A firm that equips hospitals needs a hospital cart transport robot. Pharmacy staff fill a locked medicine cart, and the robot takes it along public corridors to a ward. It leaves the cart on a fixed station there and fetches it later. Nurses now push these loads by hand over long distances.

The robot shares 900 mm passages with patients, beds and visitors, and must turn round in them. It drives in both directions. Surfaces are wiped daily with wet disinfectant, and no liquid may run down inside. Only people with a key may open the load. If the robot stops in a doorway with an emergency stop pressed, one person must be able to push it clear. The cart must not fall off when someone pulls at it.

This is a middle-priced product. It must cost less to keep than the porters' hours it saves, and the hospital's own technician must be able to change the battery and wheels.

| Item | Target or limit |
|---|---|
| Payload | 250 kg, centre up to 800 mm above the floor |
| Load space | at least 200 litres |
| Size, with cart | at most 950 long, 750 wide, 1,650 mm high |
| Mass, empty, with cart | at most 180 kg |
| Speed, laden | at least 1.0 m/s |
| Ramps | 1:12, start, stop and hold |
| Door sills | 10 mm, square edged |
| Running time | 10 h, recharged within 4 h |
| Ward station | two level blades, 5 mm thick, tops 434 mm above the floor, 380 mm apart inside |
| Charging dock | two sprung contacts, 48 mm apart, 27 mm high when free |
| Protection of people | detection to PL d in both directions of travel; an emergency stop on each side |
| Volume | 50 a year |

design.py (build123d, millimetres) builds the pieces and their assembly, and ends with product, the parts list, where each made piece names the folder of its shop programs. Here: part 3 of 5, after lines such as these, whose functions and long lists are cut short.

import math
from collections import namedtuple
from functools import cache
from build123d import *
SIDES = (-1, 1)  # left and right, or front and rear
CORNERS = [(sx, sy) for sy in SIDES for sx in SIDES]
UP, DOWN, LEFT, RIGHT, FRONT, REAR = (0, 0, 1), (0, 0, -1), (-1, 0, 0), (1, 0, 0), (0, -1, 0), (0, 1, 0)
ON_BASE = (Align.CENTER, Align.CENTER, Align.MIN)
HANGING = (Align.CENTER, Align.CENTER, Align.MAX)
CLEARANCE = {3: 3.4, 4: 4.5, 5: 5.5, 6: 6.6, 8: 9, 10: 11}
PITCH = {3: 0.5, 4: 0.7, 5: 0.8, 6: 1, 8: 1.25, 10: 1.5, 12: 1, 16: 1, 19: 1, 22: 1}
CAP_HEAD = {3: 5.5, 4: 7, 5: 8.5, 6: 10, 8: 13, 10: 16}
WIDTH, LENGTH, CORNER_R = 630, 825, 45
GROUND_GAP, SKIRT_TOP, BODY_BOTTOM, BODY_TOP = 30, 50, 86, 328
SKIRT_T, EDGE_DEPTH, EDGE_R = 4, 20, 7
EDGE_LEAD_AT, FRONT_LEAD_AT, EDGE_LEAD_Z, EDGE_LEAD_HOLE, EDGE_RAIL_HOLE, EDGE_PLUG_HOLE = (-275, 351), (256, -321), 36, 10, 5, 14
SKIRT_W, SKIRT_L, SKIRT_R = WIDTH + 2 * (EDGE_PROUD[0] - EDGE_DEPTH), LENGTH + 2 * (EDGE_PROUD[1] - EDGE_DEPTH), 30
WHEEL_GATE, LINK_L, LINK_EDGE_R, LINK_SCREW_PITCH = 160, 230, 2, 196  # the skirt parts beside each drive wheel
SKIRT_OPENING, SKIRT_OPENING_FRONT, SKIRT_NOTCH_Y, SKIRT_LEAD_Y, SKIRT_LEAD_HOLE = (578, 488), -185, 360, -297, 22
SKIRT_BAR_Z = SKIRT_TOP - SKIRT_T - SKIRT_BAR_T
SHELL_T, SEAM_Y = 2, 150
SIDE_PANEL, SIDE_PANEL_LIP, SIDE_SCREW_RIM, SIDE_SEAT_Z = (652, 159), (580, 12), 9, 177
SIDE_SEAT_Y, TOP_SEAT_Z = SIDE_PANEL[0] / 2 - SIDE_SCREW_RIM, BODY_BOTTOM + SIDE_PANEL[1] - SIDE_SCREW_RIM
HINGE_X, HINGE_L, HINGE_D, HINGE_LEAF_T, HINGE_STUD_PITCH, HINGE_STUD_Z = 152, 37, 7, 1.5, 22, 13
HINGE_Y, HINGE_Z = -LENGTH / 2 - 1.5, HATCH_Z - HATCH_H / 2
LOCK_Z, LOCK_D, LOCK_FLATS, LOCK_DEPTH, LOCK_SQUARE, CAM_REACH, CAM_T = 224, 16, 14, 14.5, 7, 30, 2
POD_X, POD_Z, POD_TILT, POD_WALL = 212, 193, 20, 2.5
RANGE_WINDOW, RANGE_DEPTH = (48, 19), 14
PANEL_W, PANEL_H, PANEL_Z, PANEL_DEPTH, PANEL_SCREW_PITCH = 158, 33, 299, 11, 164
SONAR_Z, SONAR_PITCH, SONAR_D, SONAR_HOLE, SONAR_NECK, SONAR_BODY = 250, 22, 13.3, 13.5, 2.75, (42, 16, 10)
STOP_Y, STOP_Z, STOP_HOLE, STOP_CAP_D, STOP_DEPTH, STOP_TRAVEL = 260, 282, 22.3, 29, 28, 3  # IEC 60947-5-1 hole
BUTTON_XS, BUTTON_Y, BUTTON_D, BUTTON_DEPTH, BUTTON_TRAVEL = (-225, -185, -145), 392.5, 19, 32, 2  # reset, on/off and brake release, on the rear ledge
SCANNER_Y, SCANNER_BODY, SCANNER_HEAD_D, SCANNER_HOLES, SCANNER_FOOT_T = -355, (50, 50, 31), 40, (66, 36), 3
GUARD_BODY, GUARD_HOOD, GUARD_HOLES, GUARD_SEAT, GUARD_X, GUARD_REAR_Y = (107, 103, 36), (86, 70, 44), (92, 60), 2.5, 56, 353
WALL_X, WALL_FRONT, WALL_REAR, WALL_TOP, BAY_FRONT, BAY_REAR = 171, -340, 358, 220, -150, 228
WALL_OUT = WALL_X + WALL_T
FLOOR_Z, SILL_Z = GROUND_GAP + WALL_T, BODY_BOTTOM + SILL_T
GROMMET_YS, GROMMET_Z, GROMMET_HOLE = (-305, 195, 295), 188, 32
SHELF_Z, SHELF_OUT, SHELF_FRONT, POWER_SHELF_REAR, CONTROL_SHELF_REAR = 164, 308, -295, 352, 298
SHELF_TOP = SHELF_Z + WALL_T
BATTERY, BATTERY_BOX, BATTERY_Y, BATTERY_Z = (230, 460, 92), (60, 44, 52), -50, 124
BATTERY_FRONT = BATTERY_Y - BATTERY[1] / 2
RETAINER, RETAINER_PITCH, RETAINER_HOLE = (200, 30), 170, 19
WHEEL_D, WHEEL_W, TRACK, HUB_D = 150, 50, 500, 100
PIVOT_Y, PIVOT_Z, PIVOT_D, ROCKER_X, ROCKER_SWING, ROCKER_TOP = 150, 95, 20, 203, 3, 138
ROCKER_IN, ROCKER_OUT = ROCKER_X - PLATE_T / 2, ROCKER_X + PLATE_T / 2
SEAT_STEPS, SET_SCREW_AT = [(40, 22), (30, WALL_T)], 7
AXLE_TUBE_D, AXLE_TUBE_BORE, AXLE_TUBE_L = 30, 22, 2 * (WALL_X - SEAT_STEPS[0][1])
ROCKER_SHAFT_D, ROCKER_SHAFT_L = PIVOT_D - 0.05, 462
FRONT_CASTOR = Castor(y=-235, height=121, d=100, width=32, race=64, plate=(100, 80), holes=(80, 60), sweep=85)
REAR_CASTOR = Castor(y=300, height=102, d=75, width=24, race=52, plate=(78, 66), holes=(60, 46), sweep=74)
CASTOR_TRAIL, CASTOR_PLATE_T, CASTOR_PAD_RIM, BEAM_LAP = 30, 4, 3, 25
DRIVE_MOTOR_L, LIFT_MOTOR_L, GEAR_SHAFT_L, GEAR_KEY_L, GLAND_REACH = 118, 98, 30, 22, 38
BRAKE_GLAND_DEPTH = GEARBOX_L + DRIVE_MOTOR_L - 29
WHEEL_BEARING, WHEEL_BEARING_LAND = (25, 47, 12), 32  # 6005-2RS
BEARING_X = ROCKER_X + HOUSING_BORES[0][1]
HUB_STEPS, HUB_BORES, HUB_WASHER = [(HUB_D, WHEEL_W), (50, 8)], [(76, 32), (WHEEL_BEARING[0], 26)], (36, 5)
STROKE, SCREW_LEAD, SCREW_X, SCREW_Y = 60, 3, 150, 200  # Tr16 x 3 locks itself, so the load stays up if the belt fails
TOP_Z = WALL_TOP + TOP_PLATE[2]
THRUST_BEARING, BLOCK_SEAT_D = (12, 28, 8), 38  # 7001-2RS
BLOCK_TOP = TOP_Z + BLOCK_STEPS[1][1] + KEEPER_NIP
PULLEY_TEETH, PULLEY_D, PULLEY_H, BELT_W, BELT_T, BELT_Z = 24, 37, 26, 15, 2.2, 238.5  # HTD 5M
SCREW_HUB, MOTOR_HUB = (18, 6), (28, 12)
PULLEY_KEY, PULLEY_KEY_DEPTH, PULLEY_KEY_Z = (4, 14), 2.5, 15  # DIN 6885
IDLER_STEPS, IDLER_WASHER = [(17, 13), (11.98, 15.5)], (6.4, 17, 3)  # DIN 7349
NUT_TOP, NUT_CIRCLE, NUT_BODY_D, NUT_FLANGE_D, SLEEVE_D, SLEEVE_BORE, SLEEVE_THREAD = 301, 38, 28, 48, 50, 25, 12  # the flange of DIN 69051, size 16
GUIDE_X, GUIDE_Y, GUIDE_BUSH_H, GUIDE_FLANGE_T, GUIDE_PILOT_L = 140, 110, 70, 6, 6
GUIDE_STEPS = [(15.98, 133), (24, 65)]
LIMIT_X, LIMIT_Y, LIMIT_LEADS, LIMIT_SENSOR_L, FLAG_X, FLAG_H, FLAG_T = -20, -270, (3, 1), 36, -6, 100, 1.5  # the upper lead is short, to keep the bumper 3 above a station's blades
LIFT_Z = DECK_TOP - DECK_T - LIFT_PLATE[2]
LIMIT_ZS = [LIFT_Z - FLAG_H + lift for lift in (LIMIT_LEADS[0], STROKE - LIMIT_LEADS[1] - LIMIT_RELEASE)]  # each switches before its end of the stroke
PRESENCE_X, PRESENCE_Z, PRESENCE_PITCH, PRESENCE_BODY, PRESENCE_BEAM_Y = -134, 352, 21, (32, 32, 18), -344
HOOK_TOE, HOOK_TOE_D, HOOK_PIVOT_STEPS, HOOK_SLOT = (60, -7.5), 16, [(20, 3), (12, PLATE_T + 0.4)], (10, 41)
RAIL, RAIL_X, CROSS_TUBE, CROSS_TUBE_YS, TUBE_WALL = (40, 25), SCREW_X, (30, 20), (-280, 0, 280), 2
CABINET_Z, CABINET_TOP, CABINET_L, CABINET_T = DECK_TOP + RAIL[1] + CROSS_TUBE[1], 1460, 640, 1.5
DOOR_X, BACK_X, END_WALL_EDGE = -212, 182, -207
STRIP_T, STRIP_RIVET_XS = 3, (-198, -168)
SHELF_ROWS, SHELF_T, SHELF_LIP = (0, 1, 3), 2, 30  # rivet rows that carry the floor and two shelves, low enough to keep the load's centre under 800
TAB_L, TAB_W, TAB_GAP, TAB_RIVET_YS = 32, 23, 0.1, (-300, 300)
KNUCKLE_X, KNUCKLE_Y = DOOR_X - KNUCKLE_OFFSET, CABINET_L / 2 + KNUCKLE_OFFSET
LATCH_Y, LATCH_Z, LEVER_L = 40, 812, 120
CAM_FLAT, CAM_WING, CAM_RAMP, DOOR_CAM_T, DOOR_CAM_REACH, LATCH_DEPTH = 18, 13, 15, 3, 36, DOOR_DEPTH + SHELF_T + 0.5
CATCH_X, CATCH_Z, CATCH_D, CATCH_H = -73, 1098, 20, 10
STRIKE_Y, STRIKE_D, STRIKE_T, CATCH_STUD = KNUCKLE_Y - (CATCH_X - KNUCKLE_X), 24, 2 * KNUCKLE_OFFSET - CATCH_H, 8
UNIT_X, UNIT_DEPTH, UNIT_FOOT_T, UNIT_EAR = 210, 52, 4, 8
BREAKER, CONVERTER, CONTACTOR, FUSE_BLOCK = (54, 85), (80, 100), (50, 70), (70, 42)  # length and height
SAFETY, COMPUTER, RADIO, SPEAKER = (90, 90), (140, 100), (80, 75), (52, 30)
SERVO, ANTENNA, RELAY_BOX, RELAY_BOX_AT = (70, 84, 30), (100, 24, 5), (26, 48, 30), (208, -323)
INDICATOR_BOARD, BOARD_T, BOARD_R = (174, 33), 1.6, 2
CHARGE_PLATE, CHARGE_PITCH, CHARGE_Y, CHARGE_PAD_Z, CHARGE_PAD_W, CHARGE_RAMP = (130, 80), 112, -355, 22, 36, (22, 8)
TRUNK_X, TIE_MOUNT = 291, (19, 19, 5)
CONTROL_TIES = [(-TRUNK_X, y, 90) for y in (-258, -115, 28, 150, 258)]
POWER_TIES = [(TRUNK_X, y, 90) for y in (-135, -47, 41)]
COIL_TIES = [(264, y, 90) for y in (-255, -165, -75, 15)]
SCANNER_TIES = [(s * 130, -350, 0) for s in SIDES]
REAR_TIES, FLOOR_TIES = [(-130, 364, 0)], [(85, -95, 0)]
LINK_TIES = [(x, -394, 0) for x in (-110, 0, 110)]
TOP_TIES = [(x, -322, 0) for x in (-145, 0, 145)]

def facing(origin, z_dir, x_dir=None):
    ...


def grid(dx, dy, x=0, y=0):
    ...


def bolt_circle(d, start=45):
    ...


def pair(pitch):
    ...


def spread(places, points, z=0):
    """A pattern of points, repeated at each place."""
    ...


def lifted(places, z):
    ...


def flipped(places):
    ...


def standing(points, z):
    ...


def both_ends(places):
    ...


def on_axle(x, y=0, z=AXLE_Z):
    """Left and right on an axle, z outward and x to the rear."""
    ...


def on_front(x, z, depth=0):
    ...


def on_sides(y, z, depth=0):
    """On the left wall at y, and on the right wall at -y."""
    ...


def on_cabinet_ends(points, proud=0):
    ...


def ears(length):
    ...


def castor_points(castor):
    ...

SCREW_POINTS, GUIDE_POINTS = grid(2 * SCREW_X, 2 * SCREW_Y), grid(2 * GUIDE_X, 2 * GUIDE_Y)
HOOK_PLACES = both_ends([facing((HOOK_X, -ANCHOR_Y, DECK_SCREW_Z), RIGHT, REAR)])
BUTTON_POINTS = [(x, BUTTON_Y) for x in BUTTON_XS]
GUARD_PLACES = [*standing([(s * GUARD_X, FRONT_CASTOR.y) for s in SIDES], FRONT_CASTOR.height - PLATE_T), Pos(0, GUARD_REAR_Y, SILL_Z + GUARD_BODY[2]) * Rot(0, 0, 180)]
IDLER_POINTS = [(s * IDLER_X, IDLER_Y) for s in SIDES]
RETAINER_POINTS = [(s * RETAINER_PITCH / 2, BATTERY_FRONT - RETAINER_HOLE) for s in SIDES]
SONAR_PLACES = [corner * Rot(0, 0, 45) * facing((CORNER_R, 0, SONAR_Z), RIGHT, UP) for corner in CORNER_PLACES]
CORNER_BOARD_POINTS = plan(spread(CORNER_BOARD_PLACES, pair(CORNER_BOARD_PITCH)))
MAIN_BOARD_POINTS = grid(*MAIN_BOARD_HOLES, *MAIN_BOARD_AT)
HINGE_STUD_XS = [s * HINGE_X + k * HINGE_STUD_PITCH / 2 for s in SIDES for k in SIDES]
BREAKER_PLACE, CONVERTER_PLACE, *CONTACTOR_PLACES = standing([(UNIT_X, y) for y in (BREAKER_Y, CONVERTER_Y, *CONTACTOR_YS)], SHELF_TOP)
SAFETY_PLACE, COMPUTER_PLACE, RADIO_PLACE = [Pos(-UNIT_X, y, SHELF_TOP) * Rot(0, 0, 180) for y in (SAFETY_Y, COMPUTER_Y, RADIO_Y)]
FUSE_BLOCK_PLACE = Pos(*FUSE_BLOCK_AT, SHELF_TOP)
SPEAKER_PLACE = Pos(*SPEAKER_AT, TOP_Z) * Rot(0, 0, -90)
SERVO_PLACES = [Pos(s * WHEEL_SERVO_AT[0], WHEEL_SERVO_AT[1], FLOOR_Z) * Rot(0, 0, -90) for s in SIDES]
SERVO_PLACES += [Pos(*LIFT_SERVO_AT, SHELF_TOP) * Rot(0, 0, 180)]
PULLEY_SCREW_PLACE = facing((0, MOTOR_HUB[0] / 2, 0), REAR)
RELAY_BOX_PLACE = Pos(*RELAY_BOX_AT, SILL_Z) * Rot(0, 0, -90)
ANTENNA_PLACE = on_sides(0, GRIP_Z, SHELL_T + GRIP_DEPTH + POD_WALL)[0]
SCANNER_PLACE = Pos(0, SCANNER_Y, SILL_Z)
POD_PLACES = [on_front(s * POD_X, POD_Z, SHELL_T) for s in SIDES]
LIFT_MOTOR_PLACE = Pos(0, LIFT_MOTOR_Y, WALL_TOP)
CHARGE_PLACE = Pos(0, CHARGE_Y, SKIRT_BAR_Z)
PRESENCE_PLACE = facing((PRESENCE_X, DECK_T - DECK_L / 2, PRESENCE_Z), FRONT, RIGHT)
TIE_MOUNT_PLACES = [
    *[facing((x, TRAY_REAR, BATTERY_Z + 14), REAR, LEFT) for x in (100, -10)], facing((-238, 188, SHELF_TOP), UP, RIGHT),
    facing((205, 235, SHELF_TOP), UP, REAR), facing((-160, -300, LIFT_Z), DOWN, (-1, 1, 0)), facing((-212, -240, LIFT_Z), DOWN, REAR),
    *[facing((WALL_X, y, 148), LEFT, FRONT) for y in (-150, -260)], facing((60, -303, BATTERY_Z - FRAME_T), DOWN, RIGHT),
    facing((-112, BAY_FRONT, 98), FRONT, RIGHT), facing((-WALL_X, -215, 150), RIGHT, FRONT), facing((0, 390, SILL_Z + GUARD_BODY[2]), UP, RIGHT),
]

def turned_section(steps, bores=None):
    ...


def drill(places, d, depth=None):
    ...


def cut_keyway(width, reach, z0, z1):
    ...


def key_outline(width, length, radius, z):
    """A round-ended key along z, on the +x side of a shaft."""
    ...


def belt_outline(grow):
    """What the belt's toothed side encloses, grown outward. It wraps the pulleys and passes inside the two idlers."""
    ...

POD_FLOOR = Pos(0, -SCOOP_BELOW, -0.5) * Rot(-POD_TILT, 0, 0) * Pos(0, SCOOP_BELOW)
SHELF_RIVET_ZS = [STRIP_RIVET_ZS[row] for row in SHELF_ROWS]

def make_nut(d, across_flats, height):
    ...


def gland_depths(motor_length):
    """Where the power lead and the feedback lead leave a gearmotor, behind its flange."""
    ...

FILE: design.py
@cache
def make_castor_fork(castor):
    axle = (CASTOR_TRAIL, castor.d / 2 - castor.height)
    with BuildPart() as fork:
        with BuildSketch(Plane.YZ):
            Polygon((-20, -18), (axle[0] - 8, axle[1] - 6), (axle[0] + 10, axle[1]), (20, -18), align=None)
            with Locations(axle):
                Circle(11)
        extrude(amount=castor.width / 2 + 4, both=True)
        Box(castor.width + 1, 2 * castor.height, 2 * castor.height, mode=Mode.SUBTRACT)
        with Locations((0, 0, -12)):
            Cylinder(castor.race / 2, 7, align=HANGING)
        with Locations(facing((0, *axle), RIGHT)):
            Cylinder(5, castor.width + 4)
        drill([(0, 0)], 16.1, 20)
    return fork.part


@cache
def make_castor_wheel(castor):
    with BuildPart() as wheel:
        Cylinder(castor.d / 2, castor.width)
        fillet(wheel.edges().filter_by(GeomType.CIRCLE), 4)
        Hole(5.03)
    return wheel.part


@cache
def make_lead_screw():
    """z = 0 is the top of its bearings; the ends come machined."""
    journal = THRUST_BEARING[0] / 2
    with BuildPart() as screw:
        with Locations((0, 0, PULLEY_H)):
            Cylinder(8, NUT_TOP + STROKE - BLOCK_TOP - PULLEY_H, align=ON_BASE)
            Cylinder(journal, PULLEY_H + 26, align=HANGING)
        extrude(key_outline(*PULLEY_KEY, journal - PULLEY_KEY_DEPTH, PULLEY_KEY_Z), amount=PULLEY_KEY[0], mode=Mode.SUBTRACT)
    return screw.part


@cache
def make_lead_nut():
    with BuildPart() as nut:
        with BuildSketch():
            Circle(NUT_FLANGE_D / 2)
            Rectangle(2 * NUT_FLANGE_D, 40, mode=Mode.INTERSECT)
        extrude(amount=-10)
        Cylinder(NUT_BODY_D / 2, 42, align=HANGING)
        Hole(8.03)
        drill(bolt_circle(NUT_CIRCLE) + pair(NUT_CIRCLE), CLEARANCE[5])
    return nut.part


@cache
def make_lock_nut():
    with BuildPart() as nut:
        with Locations((0, 0, 2)):
            add(LOCK_NUT_BODY)
        Cylinder(8.5, 2, align=ON_BASE)
        Hole(THRUST_BEARING[0] / 2)
    return nut.part


LOCK_NUT_BODY = make_nut(12, 17, 7)


@cache
def make_pulley(bore, key, key_reach, hub):
    with BuildPart() as pulley:
        with BuildSketch(Plane.XY.offset(8)):
            Circle(PULLEY_D / 2)
            with PolarLocations(PULLEY_D / 2 - 0.6, PULLEY_TEETH):
                Circle(1.6, mode=Mode.SUBTRACT)
        extrude(amount=BELT_W + 1)
        with Locations((0, 0, 6), (0, 0, PULLEY_H - 2)):
            Cylinder(PULLEY_D / 2 + 3, 2, align=ON_BASE)
        with Locations((0, 0, 6)):
            Cylinder(hub[0] / 2, hub[1], align=HANGING)
        Hole(bore / 2)
        cut_keyway(key, key_reach, -hub[1], PULLEY_H)
        if hub == MOTOR_HUB:
            drill([PULLEY_SCREW_PLACE], 5, hub[0] / 2)
    return pulley.part


@cache
def make_belt():
    with BuildPart() as belt:
        extrude(belt_outline(BELT_T), amount=BELT_W, dir=UP)
        extrude(belt_outline(0), amount=BELT_W, dir=UP, mode=Mode.SUBTRACT)
    return belt.part


@cache
def make_guide_bush():
    steps = [(NUT_BODY_D - 0.02, GUIDE_PILOT_L), (NUT_FLANGE_D, GUIDE_FLANGE_T), (NUT_BODY_D, GUIDE_BUSH_H - GUIDE_PILOT_L - GUIDE_FLANGE_T)]
    with BuildPart() as bush:
        revolve(turned_section(steps, [(16, GUIDE_BUSH_H)]))
        drill(bolt_circle(NUT_CIRCLE), CLEARANCE[4])
    return bush.part


# ---------------------------------------------------------------- bought fittings


@cache
def make_hatch_hinge(way):
    """One half of a cranked hinge about x: the lower (way -1) has the outer knuckles and the pin, the upper (1) the middle knuckle."""
    inside, middle = -LENGTH / 2 + SHELL_T - HINGE_Y, HINGE_L / 3
    with BuildPart() as half:
        with BuildSketch(Plane.YZ):
            Circle(HINGE_D / 2)
            with Locations((inside + HINGE_LEAF_T / 2, way * 10.5)):
                Rectangle(HINGE_LEAF_T, 19)
            with Locations((inside / 2, way * 2)):
                Rectangle(inside, 2)
        extrude(amount=HINGE_L / 2, both=True)
        gaps = [(0, middle + 0.2)] if way < 0 else [(s * (middle + 1), middle + 2) for s in SIDES]
        for x, length in gaps:
            with Locations(facing((x, 0, 0), RIGHT)):
                Cylinder(HINGE_D / 2 + 0.3, length, mode=Mode.SUBTRACT)
        if way < 0:
            Cylinder(1.5, HINGE_L, rotation=(0, 90, 0))
        else:
            Cylinder(1.53, HINGE_L, rotation=(0, 90, 0), mode=Mode.SUBTRACT)
        drill([facing((x, 0, way * HINGE_STUD_Z), FRONT) for x, _ in pair(HINGE_STUD_PITCH)], CLEARANCE[3])
    return half.part


@cache
def make_lock_housing(depth):
    with BuildPart() as housing:
        Cylinder(9.5, 3, align=ON_BASE)
        chamfer(housing.edges().sort_by(Axis.Z)[-1], 1)
        with BuildSketch():
            Circle(LOCK_D / 2)
            Rectangle(LOCK_FLATS, LOCK_D + 2, mode=Mode.INTERSECT)
        extrude(amount=0.2 - depth)
        Hole(5.55)
    return housing.part


def lock_spindle(depth, cam_t):
    with BuildPart() as spindle:
        with Locations((0, 0, -depth)):
            Cylinder(5.5, depth + 3.2, align=ON_BASE)
            Box(LOCK_SQUARE, LOCK_SQUARE, cam_t - 0.2, align=HANGING)
        drill([(0, 0, -depth - cam_t)], 5, 10)
    return spindle.part


@cache
def make_lock_barrel():
    with BuildPart() as barrel:
        add(lock_spindle(LOCK_DEPTH, CAM_T))
        with Locations((0, 0, 3)):
            Box(1.5, 7, 6, mode=Mode.SUBTRACT)
    return barrel.part


@cache
def make_latch_lever():
    with BuildPart() as lever:
        add(lock_spindle(LATCH_DEPTH, DOOR_CAM_T))
        with BuildSketch(Plane.XY.offset(3.2)):
            with Locations((0, 10 - LEVER_L / 2)):
                SlotOverall(LEVER_L, 20, rotation=90)
        extrude(amount=7)
        fillet(lever.edges().group_by(Axis.Z)[-1], 2)
        with BuildSketch(Plane.XY.offset(10.2)):  # the key cylinder
            Circle(6)
            Circle(5.5, mode=Mode.SUBTRACT)
            Rectangle(1.5, 7)
        extrude(amount=-3, mode=Mode.SUBTRACT)
    return lever.part


@cache
def make_stop_button():
    with BuildPart() as body:
        Cylinder(STOP_CAP_D / 2 - 1, 2, align=ON_BASE)
        Cylinder(11, STOP_DEPTH, align=HANGING)
        drill([(0, 0)], 12.1, 6 + STOP_TRAVEL)
    return body.part


@cache
def make_stop_cap():
    with BuildPart() as cap:
        with Locations((0, 0, 2 + STOP_TRAVEL)):
            Cylinder(STOP_CAP_D / 2, 9, align=ON_BASE)
            Cylinder(6, 8 + STOP_TRAVEL, align=HANGING)
        fillet(cap.edges().sort_by(Axis.Z)[-1], 3)
    return cap.part


@cache
def make_button():
    with BuildPart() as body:
        Cylinder(BUTTON_D / 2 + 1.5, 2, align=ON_BASE)
        chamfer(body.edges().sort_by(Axis.Z)[-1], 1)
        Cylinder(BUTTON_D / 2, BUTTON_DEPTH, align=HANGING)
        drill([(0, 0)], 14.1, 6 + BUTTON_TRAVEL)
    return body.part


@cache
def make_button_cap():
    with BuildPart() as cap:
        with Locations((0, 0, 2)):
            Cylinder(7, 8, align=HANGING)
    return cap.part


# ---------------------------------------------------------------- bought sensors and electrics


@cache
def make_scanner():
    """It stands on z = 0."""
    with BuildPart() as scanner:
        with BuildSketch():
            RectangleRounded(SCANNER_HOLES[0] + 14, SCANNER_BODY[1], 4)
        extrude(amount=SCANNER_FOOT_T)
        with BuildSketch():
            RectangleRounded(*SCANNER_BODY[:2], 4)
        extrude(amount=SCANNER_BODY[2])
        Cone(SCANNER_HEAD_D / 2 - 4, SCANNER_HEAD_D / 2, SILL_Z - SKIRT_TOP - 2, align=HANGING)
        drill(grid(*SCANNER_HOLES), CLEARANCE[5])
    return scanner.part


@cache
def make_safety_scanner():
    """It hangs head down from z = 0, and scans 50.5 below that."""
    root, tip, height = GUARD_HOOD
    with BuildPart() as scanner:
        with BuildSketch():
            RectangleRounded(*GUARD_BODY[:2], 12)
        extrude(amount=-GUARD_BODY[2])
        with Locations((0, 0, -GUARD_BODY[2])):
            Cone(tip / 2, root / 2, height, align=HANGING)
        drill(grid(*GUARD_HOLES), CLEARANCE[5])
        drill(standing(grid(*GUARD_HOLES), 0) + standing(grid(*GUARD_HOLES), -GUARD_BODY[2]), CAP_HEAD[5] + 1.5, GUARD_SEAT)
    return scanner.part


@cache
def make_safety_edge():
    """A hollow rubber profile round a contact strip, round one end of the skirt, drawn solid."""
    with BuildPart() as edge:
        with BuildSketch():
            RectangleRounded(SKIRT_W + 2 * EDGE_DEPTH, SKIRT_L + 2 * EDGE_DEPTH, SKIRT_R + EDGE_DEPTH)
        extrude(amount=SKIRT_TOP - GROUND_GAP)
        fillet(edge.edges().group_by(Axis.Z)[-1], EDGE_R)
        with BuildSketch():
            RectangleRounded(SKIRT_W, SKIRT_L, SKIRT_R)
        extrude(amount=SKIRT_TOP, mode=Mode.SUBTRACT)
        split(bisect_by=Plane.XZ.offset(LINK_L / 2 + 1), keep=Keep.TOP)
    return edge.part


@cache
def make_range_sensor():
    with BuildPart() as sensor:
        with BuildSketch():
            SlotOverall(*RANGE_WINDOW)
        extrude(amount=-POD_WALL)
        with BuildSketch(Plane.XY.offset(-POD_WALL)):
            RectangleRounded(RANGE_WINDOW[0] + 6, RANGE_WINDOW[1] + 5, 6)
        extrude(amount=-RANGE_DEPTH)
        drill(pair(26), 12, 1)
    return sensor.part


@cache
def make_sonar():
    with BuildPart() as sonar:
        with Locations(*pair(SONAR_PITCH)):
            Cylinder(SONAR_D / 2, SONAR_NECK, align=HANGING)
        with Locations((0, 0, -SONAR_NECK)):
            Box(*SONAR_BODY, align=HANGING)
    return sonar.part


@cache
def make_limit_sensor():
    with BuildPart() as sensor:
        with Locations((0, 0, FLAG_X - LIMIT_X - 2)):
            Cylinder(6, LIMIT_SENSOR_L, align=HANGING)
    return sensor.part


@cache
def make_carrier_sensor():
    width, depth, height = PRESENCE_BODY
    with BuildPart() as sensor:
        Box(width, height, depth, align=HANGING)
        drill(pair(PRESENCE_PITCH), 4, 10)
    return sensor.part


@cache
def make_battery():
    """A steel case with a terminal box and a pull handle on its front."""
    front = -BATTERY[1] / 2
    with BuildPart() as battery:
        Box(*BATTERY, align=ON_BASE)
        fillet(battery.edges().filter_by(Axis.Y), 3)
        with Locations((0, front, 36)):
            Box(*BATTERY_BOX, align=(Align.CENTER, Align.MAX, Align.MIN))
        with BuildSketch(Plane.XY.offset(BATTERY[2] - 12)):
            with Locations((-75, front)):
                RectangleRounded(70, 76, 10)
                RectangleRounded(54, 60, 4, mode=Mode.SUBTRACT)
        extrude(amount=8)
        drill([facing((x, front, RETAINER_HOLE), FRONT) for x, _ in RETAINER_POINTS], 5, 10)
    return battery.part


@cache
def make_charge_plate():
    """A shoe with two pads, ramped at 20 degrees at both ends."""
    depth, half, (run, rise) = SKIRT_BAR_Z - CHARGE_PAD_Z, CHARGE_PLATE[1] / 2, CHARGE_RAMP
    with BuildPart() as plate:
        Box(*CHARGE_PLATE, UNIT_FOOT_T, align=HANGING)
        for x, width, low in ((0, CHARGE_PITCH - 16, 1.5 - depth), *[(x, CHARGE_PAD_W, -depth) for x, _ in pair(48)]):
            with BuildSketch(Plane.YZ.offset(x)):
                Polygon((-half, 0), (-half, low + rise), (run - half, low), (half - run, low), (half, low + rise), (half, 0), align=None)
            extrude(amount=width / 2, both=True)
        drill(pair(CHARGE_PITCH), CLEARANCE[4])
    return plate.part


def unit_case(length, height, depth=UNIT_DEPTH):
    """A case with a fixing ear at each end; its sockets face +x."""
    with BuildPart() as case:
        Box(depth, length, height, align=ON_BASE)
        fillet(case.edges().filter_by(Axis.Z), 2)
        Box(24, length + 4 * UNIT_EAR - 2, UNIT_FOOT_T, align=ON_BASE)
        drill(ears(length), CLEARANCE[4])
    return case.part


def cut_fins(length, height, pitch, depth):
    with Locations((0, 0, height)):
        with GridLocations(0, pitch, 1, int(length / pitch) - 1):
            Box(UNIT_DEPTH, pitch / 2, depth, align=HANGING, mode=Mode.SUBTRACT)


@cache
def make_breaker():
    with BuildPart() as breaker:
        add(unit_case(*BREAKER))
        with Locations((0, -BREAKER[0] / 2, BREAKER[1] - 25)):
            Box(30, 6, 12)
    return breaker.part


@cache
def make_converter():
    with BuildPart() as converter:
        add(unit_case(*CONVERTER))
        cut_fins(*CONVERTER, 8, 10)
    return converter.part


@cache
def make_contactor():
    with BuildPart() as contactor:
        add(unit_case(CONTACTOR[0], CONTACTOR[1] - 20))
        Cylinder(CONTACTOR[0] / 2 - 2, CONTACTOR[1], align=ON_BASE)
    return contactor.part


@cache
def make_fuse_block():
    with BuildPart() as block:
        add(unit_case(*FUSE_BLOCK))
        with Locations(*[(0, y, FUSE_BLOCK[1]) for y in (-24, -12, 0)]):
            Box(19, 5, 8, align=ON_BASE)
    return block.part


@cache
def make_servo_drive():
    depth, length, height = SERVO
    with BuildPart() as drive:
        add(unit_case(length, height, depth))
        with Locations(*[(x, 0, height) for x in (6, 14, 22)]):
            Box(4, length, 4, align=HANGING, mode=Mode.SUBTRACT)
    return drive.part


@cache
def make_safety_controller():
    with BuildPart() as controller:
        add(unit_case(*SAFETY))
        cut_fins(*SAFETY, 22.5, 2)
    return controller.part


@cache
def make_computer():
    with BuildPart() as computer:
        add(unit_case(*COMPUTER))
        cut_fins(*COMPUTER, 10, 14)
    return computer.part


@cache
def make_radio():
    return unit_case(*RADIO)


@cache
def make_antenna():
    """It radiates through the left grip, the hood's one plastic window."""
    with BuildPart() as antenna:
        with BuildSketch():
            RectangleRounded(*ANTENNA[:2], 4)
        extrude(amount=-ANTENNA[2])
    return antenna.part


@cache
def make_release_relay():
    return unit_case(*RELAY_BOX)


@cache
def make_speaker():
    with BuildPart() as speaker:
        add(unit_case(*SPEAKER))
        with Locations((0, 0, SPEAKER[1])):
            Cone(8, 22, 6, align=HANGING, mode=Mode.SUBTRACT)
    return speaker.part


# ---------------------------------------------------------------- names of copies


def copies(name, count, first=1):
    return [f"{name}-{k}" for k in range(first, first + count)]


def share(name, each, k):
    """The copies that belong to the k-th of several like units."""
    return copies(name, each, (k - 1) * each + 1)


def put(names, way=None, travel=40, **more):
    step = {"put": [names] if isinstance(names, str) else names, **more}
    return {**step, "from": list(way), "travel": travel} if way else step


def group(name, steps, way, travel):
    return [{"group": name, "steps": steps}, put(f"@{name}", way, travel)]


def made(material, finish, *names):
    return {name: {"folder": name.lower().replace(" ", "_"), "material": material, "finish": finish} for name in names}


def bought(what, material, finish, grams, *threads, **more):
    return {"bought": what, "material": material, "finish": finish, "grams": grams, "threads": list(threads), **more}


def thread(d, start, end, male=False):
    return {"male": male, "d": d, "pitch": PITCH[d], "from": start, "to": end}


def hinge(name, on, at, axis, **more):
    return {"name": name, "type": "hinge", "on": on, "moves": name, "at": at, "axis": axis, **more}


def normal(place):
    return Plane(place).z_dir


# ---------------------------------------------------------------- wiring
# Battery rail, 24 V 40 A: battery, main breaker, two contactors in series, fuse block, three servo drives (20, 20 and 15 A).
# Each drive feeds its motor by a power lead, and reads its absolute encoder by a feedback lead; the lift's also works its brake. The computer commands the drives over CAN.
# Logic rail, 24 V 5.5 A from an 8.3 A converter, through six plug-in fuses on the main board: computer 1.5 A (fuse 3), radio 0.3 (1), sensor bus 0.4 (1),
# safety controller with contactor coils and wheel brakes 1.3 (3), the drives' logic 1.2 (2), four scanners 0.8 (1.5).
# Protective stop: a safety scanner's field sets HALT; the drives ramp down at 1.2 m/s2, then STO and the brakes follow. From 1.2 m/s that is 0.76 m with 0.13 s of delay, in a field of 1.0 m.
# Reversing down a slope, which the computer's IMU reports, they ramp down at 0.6 m/s2 from at most 0.8 m/s, so that the load doesn't tip: 0.64 m.
# The safety controller accepts that slower ramp only from 0.8 m/s or less and with the 1.0 m field on; otherwise it counts as missed.
# Emergency stop: either button or safety edge starts the same watched ramp (SS1); at standstill, or if the ramp is missed, STO, both contactors and BRAKE_OUT go. No drive feeds a wheel brake.
# The safety controller reads both wheel encoders, selects the fields by speed and direction, and holds 0.1 m/s where they are cut back (dock, station) and 0.3 m/s at the corners in turns on the spot.
# Three buttons on the rear ledge need no key: reset, on/off (the battery's remote input) and brake release.
# Once BRAKE_OUT is off, the last works a relay that feeds both wheel brakes from the battery's auxiliary port; its third pole holds the drives in STO.
# Sensor bus, RS-485: main board, corner boards, ultrasonic and range sensors, and the battery's BMS (charge, temperature, switching of the charge port).
# Limit sensors, carrier sensor, indicator and speaker end on the main board.
# Charging, 20 A: contacts under the front, to the battery's switched port.

SENSOR_NETS = "V_BUS GND BUS_A BUS_B"
BUS_NETS = SENSOR_NETS + " LAMP"
LOGIC_NETS = "V_PC GND BUS_A BUS_B V_SAFE GND V_RADIO GND"
FEED_NETS = "V_DRIVE GND V_SCAN GND V_SCAN GND"
INDICATOR_NETS = "LED1 LED2 LED3 LED4 LED5 LED6 GND"
LIFT_NETS = "V_BUS GND LIFT_DOWN V_BUS GND LIFT_UP SPK_P SPK_N"
CARRIER_NETS = "V_BUS GND CARRIER"
WHEEL_FEEDBACK_NETS = "ENC_V ENC_0V SIN{k} SIN{k}_N COS{k} COS{k}_N DATA DATA_N"
LIFT_FEEDBACK_NETS = "ENC_V ENC_0V CLOCK CLOCK_N DATA DATA_N LIFT_BRAKE_P LIFT_BRAKE_N"
SIGNAL_COLOURS = ("white", "brown", "green", "yellow", "grey", "violet", "blue", "orange")


def colour(net, k):
    return "black" if net in ("GND", "0V") else "red" if net.startswith(("+", "V_")) else SIGNAL_COLOURS[k]


def wires(nets, start, end, size, amps, first=(1, 1)):
    """Like wires between pins that follow each other at both ends."""
    return [[net, f"{start}.{first[0] + k}", f"{end}.{first[1] + k}", f"{size} {colour(net, k)}", amps] for k, net in enumerate(nets.split())]


def cable(kind, d, start, end, nets, amps, first=(1, 1)):
    cores = [[net, str(first[0] + k), str(first[1] + k), colour(net, k), amps] for k, net in enumerate(nets.split())]
    return {"kind": kind, "d": d, "from": start, "to": end, **({"cores": cores} if cores else {"amps": amps})}


def socket(on, by, place, at, out=RIGHT, row=REAR, **more):
    """A socket, terminal or lead of a bought unit, given in the unit's own coordinates."""
    turned = lambda way: (place * Pos(way)).position - place.position
    return {"on": on, "by": by, "at": (place * Pos(at)).position, "out": turned(out), "row": turned(row), **more}


def header(board, reference, **more):
    return {"board": board, "ref": reference, **more}


def ties(prefix, on, bridges, z, turn=0):
    places = [Rot(0, 0, turn) * Pos(x, y, z) * Rot(0, 0, angle) for x, y, angle in bridges]
    return {f"{prefix}{k}": {"tie": on, "at": place.position, "along": Plane(place).x_dir} for k, place in enumerate(places, 1)}


def on_mount(k, across):
    """A hold on the k-th tie mount, for a bundle of that diameter."""
    place = TIE_MOUNT_PLACES[k - 1] * Pos(0, 0, TIE_MOUNT[2] + across / 2)
    return {"tie": f"Tie mount-{k}", "at": place.position, "along": Plane(place).x_dir}


def harness(name, after, ends, runs, holds=None, **conductors):
    return {"name": name, "after": after, "ends": ends, "holds": holds or {}, "runs": runs, **conductors}


def covered(cover, *runs):
    return [{"via": run, "cover": cover} for run in runs]


def power_harnesses():
    face, fitted = UNIT_DEPTH / 2, "Retainer screw-3"
    terminals = lambda on, place, at, out=RIGHT, row=REAR, pitch=10: socket(on, "ferrule", place, at, out, row, pitch=pitch)
    battery_port = lambda by, z: socket("Battery-1", by, Pos(0, BATTERY_FRONT, BATTERY_Z), (BATTERY_BOX[0] / 2, -BATTERY_BOX[1] / 2, z))
    breaker = lambda *where, **more: terminals("Main breaker-1", BREAKER_PLACE, *where, **more)
    fuses = lambda *where, **more: terminals("Fuse block-1", FUSE_BLOCK_PLACE, *where, **more)
    contactor = lambda k, y: terminals(f"Contactor-{k}", CONTACTOR_PLACES[k - 1], (face, y, 36))
    drive_input = lambda k: socket(f"Servo drive-{k}", "XT60", SERVO_PLACES[k - 1], (-20, 0, SERVO[2]), UP, keyed="by the length of its branch")
    drive_wires = lambda k, amps: wires("+DRIVE 0V", f"fuse{k}", f"drive{k}", "AWG12 silicone", amps)
    contacts = socket("Charging contacts-1", "lead", CHARGE_PLACE, (0, CHARGE_PLATE[1] / 2, -4), REAR, RIGHT)
    return [
        harness("Battery lead", fitted, {"battery": battery_port("SB50", 72), "breaker": breaker((12, -BREAKER[0] / 2, 22), FRONT, RIGHT)},
                [["battery", 195, (WALL_X, GROMMET_YS[0], GROMMET_Z), "breaker"]], wires=wires("+BAT 0V", "battery", "breaker", "10 mm2", 38)),
        harness("Charge lead", fitted, {"contacts": contacts, "battery": battery_port("XT60", 44)},
                [["contacts", 128, (0, SKIRT_LEAD_Y, SKIRT_TOP), (15, -298, 98), "tray", 225, (135, -300, 116), (142, -300, 150), (105, -302, 168), "battery"]], {"tray": on_mount(9, 9)},
                wires=wires("+CHARGE 0V", "contacts", "battery", "AWG12 silicone", 20)),
        harness("Main line", fitted, {"breaker": breaker((face, -5, 36)), "in1": contactor(1, -12), "bus": fuses((18, -FUSE_BLOCK[0] / 2, 14), FRONT, RIGHT)},
                [["breaker", 130, "p1", 90, "p2", 90, "p3", 105, "bus"], ["p1", 135, "in1"]], ties("p", "Power shelf-1", POWER_TIES, SHELF_TOP + 6),
                wires=wires("+MAIN", "breaker", "in1", "10 mm2", 36) + wires("0V", "breaker", "bus", "10 mm2", 36, (2, 1))),
        harness("Contactor link", fitted, {"out1": contactor(1, 12), "in2": contactor(2, -12)}, [["out1", 95, "in2"]], wires=wires("+LINK", "out1", "in2", "10 mm2", 36)),
        harness("Switched line", fitted, {"out2": contactor(2, 12), "bus": fuses((10, -FUSE_BLOCK[0] / 2, 34), FRONT, RIGHT)},
                [["out2", 81, "bus"]], wires=wires("+DRIVE", "out2", "bus", "10 mm2", 36)),
        harness("Converter feed", fitted, {"breaker": breaker((face, 12, 62), pitch=6), "converter": terminals("Converter-1", CONVERTER_PLACE, (face, -25, 55), pitch=6)},
                [["breaker", 85, "converter"]], wires=wires("+LOGIC 0V", "breaker", "converter", "1.5 mm2", 7)),
        harness("Wheel drive supply", fitted,
                {"fuse1": fuses((-face, 17, 28), LEFT, pitch=6), "fuse2": fuses((-face, 17, 14), LEFT, pitch=6), "drive1": drive_input(1), "drive2": drive_input(2)},
                [["fuse1", 47, "wall", 110, (150, GROMMET_YS[1], 175), "right", 115, "middle", 135, "drive1"], ["fuse2", 47, "wall"], ["right", 100, "drive2"]],
                {"wall": {"at": (WALL_OUT + 12, GROMMET_YS[1] - 3, GROMMET_Z), "along": LEFT}, "right": on_mount(1, 11), "middle": on_mount(2, 9)},
                wires=drive_wires(1, 18) + drive_wires(2, 18)),
        harness("Lift drive supply", fitted, {"fuse3": fuses((8, 24, FUSE_BLOCK[1]), UP, pitch=6), "drive3": drive_input(3)}, [["fuse3", 120, "drive3"]], wires=drive_wires(3, 10)),
    ]


def drive_harnesses():
    fitted, leads = "Top plate screw-1", []
    left, right = on_axle(ROCKER_IN)
    motors = [
        (1, "Left", "Drive gearmotor-1", left, DRIVE_MOTOR_L, -1, (185, 195)), (2, "Right", "Drive gearmotor-2", right, DRIVE_MOTOR_L, 1, (185, 195)),
        (3, "Lift", "Lift gearmotor-1", LIFT_MOTOR_PLACE, LIFT_MOTOR_L, 1, (210, 255)),
    ]
    for k, name, motor, place, motor_length, hand, lengths in motors:
        feedback = LIFT_FEEDBACK_NETS if k == 3 else WHEEL_FEEDBACK_NETS.format(k=k)
        kinds = [("motor", "MR60", "3x2.5 flex cable", 8, "U V W", 9 if k == 3 else 16, hand), ("feedback", "Micro-Fit 2x4", "8x0.14 screened robot cable", 5.6, feedback, 0.4, -hand)]
        for depth, length, (what, plug, kind, d, nets, amps, side) in zip(gland_depths(motor_length), lengths, kinds):
            ends = {"motor": socket(motor, "lead", place, (GLAND_REACH, 0, -depth)), "drive": socket(f"Servo drive-{k}", plug, SERVO_PLACES[k - 1], (SERVO[0] / 2, 11 * side, 18), keyed="coloured marker sleeve")}
            way = [(WALL_X, GROMMET_YS[2] - 6 * side, GROMMET_Z - 2)] if k == 3 else []
            leads.append(harness(f"{name} {what} lead", fitted, ends, [["motor", length, *way, "drive"]], cables=[cable(kind, d, "motor", "drive", nets, amps)]))
    return leads


def service_harnesses():
    fitted, (length, _, depth) = "Retainer screw-3", RELAY_BOX
    brakes = {f"brake{k}": socket(f"Drive gearmotor-{k}", "lead", place, (-GLAND_REACH, 0, -BRAKE_GLAND_DEPTH), LEFT) for k, place in enumerate(on_axle(ROCKER_IN), 1)}
    brake_lead = harness(
        "Wheel brake lead", fitted, {**brakes, "switch": socket("Release relay-1", "JST XH 4", RELAY_BOX_PLACE, (0, -length / 2, 34), FRONT, RIGHT)},
        covered("sleeve", ["brake1", 180, "b1"], ["brake2", 125, "b1", 195, (155, -98, 85), (162, -108, 132), "w1", 112, "w2", 140, (160, -300, 175), (WALL_X, GROMMET_YS[0] - 6, GROMMET_Z - 9), (184, -320, 155), "switch"]),
        {**ties("b", "Floor pan-1", FLOOR_TIES, FLOOR_Z + 3), "w1": on_mount(7, 4), "w2": on_mount(8, 4)},
        wires=[wire for k in (1, 2) for wire in wires("BRAKE_P BRAKE_N", f"brake{k}", "switch", "AWG22 silicone", 0.35, (1, 2 * k - 1))],
    )
    ends = {
        "battery": socket("Battery-1", "Micro-Fit 2x3", Pos(0, BATTERY_FRONT, BATTERY_Z), (20, -BATTERY_BOX[1], 46), FRONT, RIGHT),
        "switch": socket("Release relay-1", "JST XH 3", RELAY_BOX_PLACE, (depth / 2, 0, 16)), "bus": header("Corner board-2", "J1"),
    }
    battery_lead = harness(
        "Battery service lead", fitted, ends, covered("twisted", ["battery", 185, (35, -348, 135), (42, -350, 106), "f1", 100, "switch"], ["f1", 140, (195, -358, 125), "bus"]),
        ties("f", "Sill plate-1", SCANNER_TIES[1:], SILL_Z + 3),
        wires=wires("+AUX 0V", "battery", "switch", "AWG22", 0.7) + wires("ON", "battery", "switch", "AWG24", 0.02, (6, 3)) + wires("GND BUS_A BUS_B", "battery", "bus", "AWG24", 0.02, (3, 2)),
    )
    ends = {"safety": socket("Safety controller-1", "RJ45", SAFETY_PLACE, (UNIT_DEPTH / 2, -22, 79)), "computer": socket("Computer-1", "RJ45", COMPUTER_PLACE, (UNIT_DEPTH / 2, 45, 72), keyed="either port serves")}
    link = harness("Safety link", "Top plate screw-1", ends, [["safety", 110, "computer"]], cables=[cable("slim Cat6 patch cable", 3.8, "safety", "computer", "", 0.1)])
    return [brake_lead, battery_lead, link]


def edge_plug(k, way, mates, **more):
    """Where a safety edge's lead (way -1) parts from the loom (1), behind the hatch or the rear panel."""
    on, at, out, row = (("Sill plate-1", (288, -345), FRONT, RIGHT), ("Rear sill plate-1", (-235, EDGE_LEAD_AT[1]), RIGHT, REAR))[k - 1]
    return {"on": on, "by": "JST SM 2", "at": (*at, SILL_Z + 5), "out": Vector(out) * way, "row": row, "mates": mates, **more}

def signal_harness():
    face, hood_on = UNIT_DEPTH / 2, "Corner screw-1"
    safety = lambda pins, y, z: socket("Safety controller-1", f"pluggable 3.81 {pins}", SAFETY_PLACE, (face, y, z), keyed="coding pins")
    network = lambda on, place, y, z: socket(on, "RJ45", place, (face, y, z), keyed="any port of the switch serves")
    scanner = lambda y: socket("Laser scanner-1", "lead", SCANNER_PLACE, (-SCANNER_BODY[0] / 2, y, 14), LEFT)
    front_guard = lambda k: socket(f"Safety scanner-{k}", "lead", GUARD_PLACES[k - 1], (0, GUARD_BODY[1] / 2, -15), REAR, RIGHT)
    rear_guard = lambda y: socket("Safety scanner-3", "lead", GUARD_PLACES[2], (GUARD_BODY[0] / 2, y, -22))
    button = lambda k, name: socket(f"{name} button-1", "JST XH 2", Pos(*BUTTON_POINTS[k], BODY_TOP), (0, 0, -BUTTON_DEPTH), DOWN, RIGHT, after=hood_on, keyed="housing in the cap's colour")
    limit = lambda k: socket(f"Limit sensor-{k}", "lead", Pos(FLAG_X - 2 - LIMIT_SENSOR_L, LIMIT_Y), (0, 0, LIMIT_ZS[k - 1]), LEFT)
    coil = lambda k: socket(f"Contactor-{k}", "JST XH 4", CONTACTOR_PLACES[k - 1], (face, 0, 14), keyed="by the length of its branch")
    stop = lambda k: socket(f"Stop button-{k}", "JST XH 4", on_sides(STOP_Y, STOP_Z)[k - 1], (0, -11, 8 - STOP_DEPTH), FRONT, RIGHT, after=hood_on, keyed="red housing")
    drive = lambda k: socket(f"Servo drive-{k}", "Micro-Fit 2x7", SERVO_PLACES[k - 1], (-20, 28, SERVO[2]), UP, keyed="by the length of its branch")
    ends = {
        **{f"j{k}": header("Main board-1", f"J{k}") for k in (1, 2, 3, 4, 5, 6, 9)},
        "converter": socket("Converter-1", "ferrule", CONVERTER_PLACE, (face, 15, 14), pitch=6), "coil1": coil(1), "coil2": coil(2),
        "stop1": stop(1), "stop2": stop(2), **{f"drive{k}": drive(k) for k in (1, 2, 3)},
        "edge1": edge_plug(1, 1, "Front edge lead.plug"), "edge2": edge_plug(2, 1, "Rear edge lead.plug"), "reset": button(0, "Reset"), "power": button(1, "Power"), "release": button(2, "Release"),
        "service": socket("Release relay-1", "JST XH 8", RELAY_BOX_PLACE, (0, RELAY_BOX[0] / 2, 34), REAR, RIGHT),
        "limit1": limit(1), "limit2": limit(2), "speaker": socket("Speaker-1", "lead", SPEAKER_PLACE, (face, -10, 10)), "indicator": header("Indicator board-1", "J1", after=hood_on),
        "outputs": safety(10, 22, 14), "stops": safety(10, 22, 30), "wheels": safety(10, 22, 46), "lift": safety(9, 22, 62), "inputs": safety(8, 22, 78),
        "speeds": safety(8, -22, 14), "field1": safety(8, -22, 30), "field2": safety(8, -22, 46), "field3": safety(8, -22, 62),
        "computer": socket("Computer-1", "pluggable 3.81 6", COMPUTER_PLACE, (face, -10, 22)), "lan": network("Computer-1", COMPUTER_PLACE, 0, 55),
        "port1": network("Radio-1", RADIO_PLACE, 5, 58), "port2": network("Radio-1", RADIO_PLACE, -25, 58), "port3": network("Radio-1", RADIO_PLACE, -10, 40),
        "radio": socket("Radio-1", "pluggable 3.81 2", RADIO_PLACE, (face, 15, 22)),
        "scan": scanner(8), "data1": scanner(-6), "guard1": front_guard(1), "guard2": front_guard(2), "guard3": rear_guard(-3), "data2": rear_guard(-17),
        "front": header("Corner board-1", "J1"), "rear": header("Corner board-4", "J1"),
    }
    holds = {
        **ties("c", "Control shelf-1", CONTROL_TIES, SHELF_TOP + 8), **ties("s", "Power shelf-1", COIL_TIES, SHELF_TOP + 5), **ties("t", "Top plate-1", TOP_TIES, TOP_Z + 6),
        **ties("f", "Sill plate-1", SCANNER_TIES[:1], SILL_Z + 5), **ties("r", "Rear sill plate-1", REAR_TIES, SILL_Z + 5), "d1": on_mount(3, 10), "d2": on_mount(4, 5),
        "g1": on_mount(10, 8), "g2": on_mount(11, 8),
        "buttons": {"at": (-205, 390, 240), "along": RIGHT},
        **{f"a{k}": {"tie": "Axle tube-1", "at": (x, PIVOT_Y + AXLE_TUBE_D / 2 + 6, PIVOT_Z), "along": RIGHT} for k, x in enumerate((-110, -25, 60), 1)},
    }
    trunk = [
        "s4", 92, "s3", 92, "s2", 92, "s1", 190, (250, -305, 200), (200, -327, 233), "t3", 147, "t2", 147, "t1", 215, (-235, -330, 225), (-282, -300, 195),
        "c1", 146, "c2", 146, "c3", 125, "c4", 111, "c5", 265, (-TRUNK_X, 300, 178), (-275, 340, 160), (-220, 362, 140), (-173, 368, 115), "r1",
    ]
    runs = covered(
        "braid", trunk, ["f1", 265, (-220, -352, 112), (-275, -335, 155), (-TRUNK_X, -300, 178), "c1"],
        ["front", 205, (-250, -365, 165), (-285, -305, 190), "c1"], ["rear", 200, (-250, 360, 165), (-285, 305, 190), "c5"],
        ["stop1", 170, (-302, 215, 215), "c4"], ["stop2", 205, (285, -285, 235), (230, -315, 236), "t3"], ["service", 135, (262, -312, 160), "s1"],
        ["indicator", 160, (-70, -388, 245), (-90, -340, 236), "t1"],
        ["g1", 125, (-152, -162, 122), "g2", 285, (-148, -285, 172), (-WALL_X, GROMMET_YS[0], GROMMET_Z), (-270, -306, 188), "c1"],
        ["c5", 235, (-285, 305, 195), (-235, 375, 225), "buttons"],
        ["c4", 74, "d1", 205, (-WALL_X, GROMMET_YS[1], GROMMET_Z), "a1", 86, "a2", 86, "a3", 235, (138, 205, 125), (WALL_X, GROMMET_YS[1] + 9, GROMMET_Z), "d2", 140, (260, 255, 228), "drive3"],
    ) + [
        ["coil2", 65, "s4"], ["coil1", 70, "s3"], ["converter", 70, "s2"], ["speaker", 85, "t2"], ["limit1", 125, "t1"], ["limit2", 151, (-85, -295, 280), "t1"],
        ["t1", 130, (-205, -310, 228), "j6"], ["t1", 150, (-225, -315, 228), "j5"], ["scan", 110, "f1"], ["data1", 110, "f1"], ["guard3", 80, "r1"], ["data2", 80, "r1"],
        ["guard1", 73, "g1"], ["guard2", 186, (20, -160, 98), "g1"], ["buttons", 70, "reset"], ["buttons", 65, "power"], ["buttons", 95, "release"],
        ["j9", 115, (-250, -142, 212), "c2"], ["edge1", 275, (288, -366, 125), (270, -345, 185), (225, -335, 230), "t3"],
        ["c1", 115, (-280, -215, 205), "j3"], ["c1", 135, (-275, -195, 215), "j1"], ["j2", 105, (-270, -140, 205), "c2"], ["j4", 130, (-272, -170, 205), "c2"],
        *[["c2", length, plug] for plug, length in (("outputs", 70), ("stops", 75), ("wheels", 85), ("lift", 100), ("inputs", 115))],
        ["speeds", 105, "c3"], ["c2", 115, "field1"], ["c2", 125, "field2"], ["field3", 120, "c3"], ["c3", 95, "computer"], ["lan", 110, "c4"], ["edge2", 120, (-195, 356, 112), (-173, 366, 112), "r1"],
        ["a1", 135, "drive1"], ["a3", 140, "drive2"],
        ["c4", 110, "radio"], ["c4", 130, "port1"], ["c4", 160, "port2"], ["c4", 195, "port3"],
    ]
    conductors = [
        *wires("+24V GND", "converter", "j1", "AWG16", 5.5), *wires("V_PC GND BUS_A BUS_B", "j2", "computer", "AWG22", 1.5),
        *wires("V_SAFE GND", "j2", "outputs", "AWG22", 1.3, (5, 1)), *wires("V_RADIO GND", "j2", "radio", "AWG22", 0.3, (7, 1)),
        *wires("V_DRIVE GND", "j9", "lift", "AWG22", 1.2, (1, 6)), *wires("V_SCAN GND", "j9", "lift", "AWG22", 0.6, (3, 8)), *wires("V_SCAN GND", "j9", "scan", "AWG24", 0.2, (5, 1)),
        *wires(BUS_NETS, "j3", "front", "AWG24", 0.2), *wires(BUS_NETS, "j4", "rear", "AWG24", 0.2), *wires(INDICATOR_NETS, "j5", "indicator", "AWG26", 0.06),
        *wires("V_BUS GND LIFT_DOWN", "j6", "limit1", "AWG26", 0.02), *wires("V_BUS GND LIFT_UP", "j6", "limit2", "AWG26", 0.02, (4, 1)),
        *wires("SPK_P SPK_N", "j6", "speaker", "AWG26", 0.2, (7, 1)), *wires("RESET_A RESET_B", "reset", "inputs", "AWG24", 0.02), *wires("RELEASE_A RELEASE_B", "service", "inputs", "AWG24", 0.02, (3, 3)),
        *wires("+AUX FREE", "release", "service", "AWG24", 0.05), *wires("+AUX ON", "power", "service", "AWG24", 0.02, (1, 7)),
        *wires("BRAKE_OUT GND", "service", "inputs", "AWG22", 0.7, (5, 5)), *wires("EDGE1_A EDGE1_B", "edge1", "inputs", "AWG24", 0.01, (1, 7)), *wires("EDGE2_A EDGE2_B", "edge2", "stops", "AWG24", 0.01, (1, 9)),
    ]
    cables = [cable("slim Cat6 patch cable", 3.8, "lan", "port1", "", 0.1)]
    for k, plug, pin, upstream, can_pin in ((1, "wheels", 1, "computer", 5), (2, "wheels", 6, "drive1", 8), (3, "lift", 1, "drive2", 8)):
        conductors += wires(f"V_DRIVE GND STO{k}_A STO{k}_B HALT{k}", f"drive{k}", plug, "AWG24", 0.4, (1, pin))
        cables.append(cable("2x0.14 twisted pair cable", 3.2, upstream, f"drive{k}", "CAN_H CAN_L", 0.1, (can_pin, 6)))
        cables.append(cable("8x0.14 cable", 4.9, f"guard{k}", f"field{k}", f"V_SCAN GND OSSD{k}_A OSSD{k}_B SELECT{k}_A1 SELECT{k}_A2 SELECT{k}_B1 SELECT{k}_B2", 0.2))
    for k in (1, 2):
        conductors += wires(f"COIL{k}_P COIL{k}_N MIRROR{k}_A MIRROR{k}_B", f"coil{k}", "outputs", "AWG22", 0.2, (1, 4 * k - 1))
        conductors += wires(f"STOP{k}_A1 STOP{k}_A2 STOP{k}_B1 STOP{k}_B2", f"stop{k}", "stops", "AWG22", 0.02, (1, 4 * k - 3))
        cables += [
            cable("slim Cat6 patch cable", 3.8, f"data{k}", f"port{k + 1}", "", 0.1),
            cable("4x0.14 screened cable", 4.4, f"drive{k}", "speeds", f"SIN{k} SIN{k}_N COS{k} COS{k}_N", 0.02, (10, 4 * k - 3)),
        ]
    return harness("Signal loom", "Top plate screw-1", ends, runs, holds, wires=conductors, cables=cables)


def sensor_harnesses():
    hood_on, leads = "Corner screw-1", []
    for k, end, sill in ((1, "Front", "Sill plate-1"), (2, "Rear", "Rear sill plate-1")):
        ends = {"a": header(f"Corner board-{2 * k - 1}", "J2"), "b": header(f"Corner board-{2 * k}", "J2")}
        run, holds = ["a", 105, "t1", 111, "t2", 111, "t3", 110, "b"], ties("t", sill, LINK_TIES, SILL_Z + 3, 180 * (k - 1))
        if end == "Rear":  # over the safety scanner
            run[3], run[5], holds["t2"] = 124, 124, on_mount(12, 4)
        leads.append(harness(f"{end} bus link", "Board screw-1", ends, covered("twisted", run), holds, wires=wires(BUS_NETS, "a", "b", "AWG24", 0.1)))
    for k, (place, (sx, sy), board) in enumerate(zip(SONAR_PLACES, CORNERS, (1, 2, 4, 3)), 1):
        ends = {"sensor": socket(f"Ultrasonic sensor-{k}", "lead", place, (-SONAR_BODY[0] / 2, 0, -8), LEFT), "board": header(f"Corner board-{board}", "J3")}
        run = ["sensor", 150, (sx * 272, sy * 401, 165), "board"]
        leads.append(harness(f"Ultrasonic lead {k}", hood_on, ends, covered("twisted", run), wires=wires(SENSOR_NETS, "sensor", "board", "AWG26", 0.02)))
    for k, (place, s) in enumerate(zip(POD_PLACES, SIDES), 1):
        ends = {"sensor": socket(f"Range sensor-{k}", "lead", place * POD_FLOOR, (0, 0, -POD_WALL - RANGE_DEPTH), DOWN, RIGHT), "board": header(f"Corner board-{k}", "J4")}
        run = ["sensor", 175, (s * 180, -362, 190), (s * 150, -375, 155), "board"]
        leads.append(harness(f"Range sensor lead {k}", hood_on, ends, covered("sleeve", run), wires=wires(SENSOR_NETS, "sensor", "board", "AWG26 silicone", 0.03)))
    edge_ways = [
        [165, (272, -340, EDGE_LEAD_Z), (*FRONT_LEAD_AT, SKIRT_TOP), (*FRONT_LEAD_AT, BODY_BOTTOM), (278, -315, 103)],
        [115, (*EDGE_LEAD_AT, SKIRT_TOP), (*EDGE_LEAD_AT, BODY_BOTTOM)],
    ]
    for k, (end, place, way) in enumerate(zip(("Front", "Rear"), both_ends([Location()]), edge_ways), 1):
        ends = {"edge": socket(f"Safety edge-{k}", "lead", place, (SKIRT_W / 2, -EDGE_LEAD_AT[1], EDGE_LEAD_Z), LEFT), "plug": edge_plug(k, -1, f"Signal loom.edge{k}", fitted_in_place=True)}
        conductors = wires(f"EDGE{k}_A EDGE{k}_B", "edge", "plug", "AWG24", 0.01)
        leads.append(harness(f"{end} edge lead", "Post screw-1", ends, covered("sleeve", ["edge", *way, "plug"]), wires=conductors))
    ends = {"antenna": socket("Antenna-1", "lead", ANTENNA_PLACE, (0, -ANTENNA[1] / 2, -2), FRONT, RIGHT), "radio": socket("Radio-1", "SMA", RADIO_PLACE, (UNIT_DEPTH / 2, 30, 62))}
    run = ["antenna", 130, (-295, 30, 245), (-300, 85, 255), "tape", 150, (-298, 195, 232), "radio"]
    holds = {"tape": {"by": "tape", "on": "Front shell-1", "at": (SHELL_T + 1 - WIDTH / 2, 110, 256), "along": REAR}}
    leads.append(harness("Antenna lead", hood_on, ends, [run], holds, cables=[cable("RG178 coax", 1.8, "antenna", "radio", "", 0.05)]))
    ends = {"sensor": socket("Carrier sensor-1", "JST PH 3", PRESENCE_PLACE, (0, -5, -PRESENCE_BODY[1]), DOWN, RIGHT), "board": header("Main board-1", "J7")}
    service_loop = [(-120, -312, 338), (-70, -305, 322), (-55, -325, 318), (-95, -338, 325)]  # the deck is plugged in while it is held 150 mm up
    run = ["sensor", 230, *service_loop, "t1", 85, "t2", 285, (-215, -175, 320), (-218, -165, 260), (-235, -235, 225), "board"]
    conductors = wires(CARRIER_NETS, "sensor", "board", "AWG26 silicone", 0.03)
    return leads + [harness("Carrier sensor lead", "Sleeve screw-1", ends, covered("sleeve", run), {"t1": on_mount(5, 3), "t2": on_mount(6, 3)}, wires=conductors)]


def harnesses():
    return [*power_harnesses(), *drive_harnesses(), *service_harnesses(), signal_harness(), *sensor_harnesses()]


if __name__ == "__main__":
    along_x = lambda x, y, z: facing((x, y, z), RIGHT, REAR)
    handed = lambda points, z: [Pos(x, y, z) * Rot(0, 0, 180 * (x < 0)) for x, y in points]
    front_castors, rear_castors = (standing(castor_points(castor), castor.height) for castor in (FRONT_CASTOR, REAR_CASTOR))
    castor_axles = lambda castor: [along_x(x, y + CASTOR_TRAIL, castor.d / 2) for x, y in castor_points(castor)]
    castor_screws = spread(flipped(front_castors), grid(*FRONT_CASTOR.holes), CASTOR_PLATE_T) + spread(flipped(rear_castors), grid(*REAR_CASTOR.holes), CASTOR_PLATE_T)
    wheel_bearings = [place * Pos(0, 0, k * WHEEL_BEARING[2]) for place in on_axle(BEARING_X) for k in range(2)]
    hub_end = (TRACK - WHEEL_W) / 2 + sum(length for _, length in HUB_STEPS)
    guide_feet = standing(GUIDE_POINTS, LIFT_Z - sum(length for _, length in GUIDE_STEPS))
    shaft_ends = [*on_axle(ROCKER_SHAFT_L / 2, PIVOT_Y, PIVOT_Z), *flipped(guide_feet)]
    shaft_seats = [facing((s * (WALL_X - SEAT_STEPS[0][1]), PIVOT_Y, PIVOT_Z), (s, 0, 0), REAR) for s in SIDES]
    screw_seats = standing(SCREW_POINTS, BLOCK_TOP)
    thrust_bearings = [place * Pos(0, 0, -k * THRUST_BEARING[2]) for place in screw_seats for k in (2, 1)]
    idler_seats = standing(IDLER_POINTS, TOP_Z + IDLER_STEPS[0][1])
    hatch_hinges = [Pos(s * HINGE_X, HINGE_Y, HINGE_Z) for s in SIDES]
    hinge_studs = flipped([on_front(x, HINGE_Z + way * HINGE_STUD_Z) for way in SIDES for x in HINGE_STUD_XS])
    indicator_seat = on_front(0, PANEL_Z, SHELL_T + PANEL_DEPTH + BOARD_T)
    stops, buttons = on_sides(STOP_Y, STOP_Z), standing(BUTTON_POINTS, BODY_TOP)
    hook_pivots = lifted(HOOK_PLACES, -HOOK_PIVOT_STEPS[0][1] - HOOK_PIVOT_STEPS[1][1] / 2)
    skirt_links = both_ends([Pos(-SKIRT_W / 2, 0, GROUND_GAP) * Rot(0, 0, 180)])
    side_seats = [place * Rot(0, 0, turn) for y, z, turn in ((-SIDE_SEAT_Y, SIDE_SEAT_Z, 0), (SIDE_SEAT_Y, SIDE_SEAT_Z, 0), (0, TOP_SEAT_Z, 90)) for place in on_sides(y, z, SHELL_T)]
    standoffs = both_ends(standing(CORNER_BOARD_POINTS, BODY_BOTTOM)) + standing(MAIN_BOARD_POINTS, SHELF_Z)
    knuckles = [Pos(KNUCKLE_X, s * KNUCKLE_Y) for s in SIDES]
    catches, strikes = on_cabinet_ends([(CATCH_X, CATCH_Z)]), [facing((DOOR_X, s * STRIKE_Y, CATCH_Z), LEFT) for s in SIDES]
    shelf_rivets = [(STRIP_RIVET_XS[1], z) for z in SHELF_RIVET_ZS]
    grips = {
        "Strip rivet": STRIP_T + CABINET_T, "Shelf rivet": STRIP_T + CABINET_T + SHELF_T, "Back rivet": CABINET_T + SHELF_T,
        "Roof rivet": 2 * CABINET_T, "Floor rivet": SHELF_T + TUBE_WALL, "Tab rivet": CABINET_T + 2 * SHELF_T + TAB_GAP,
    }
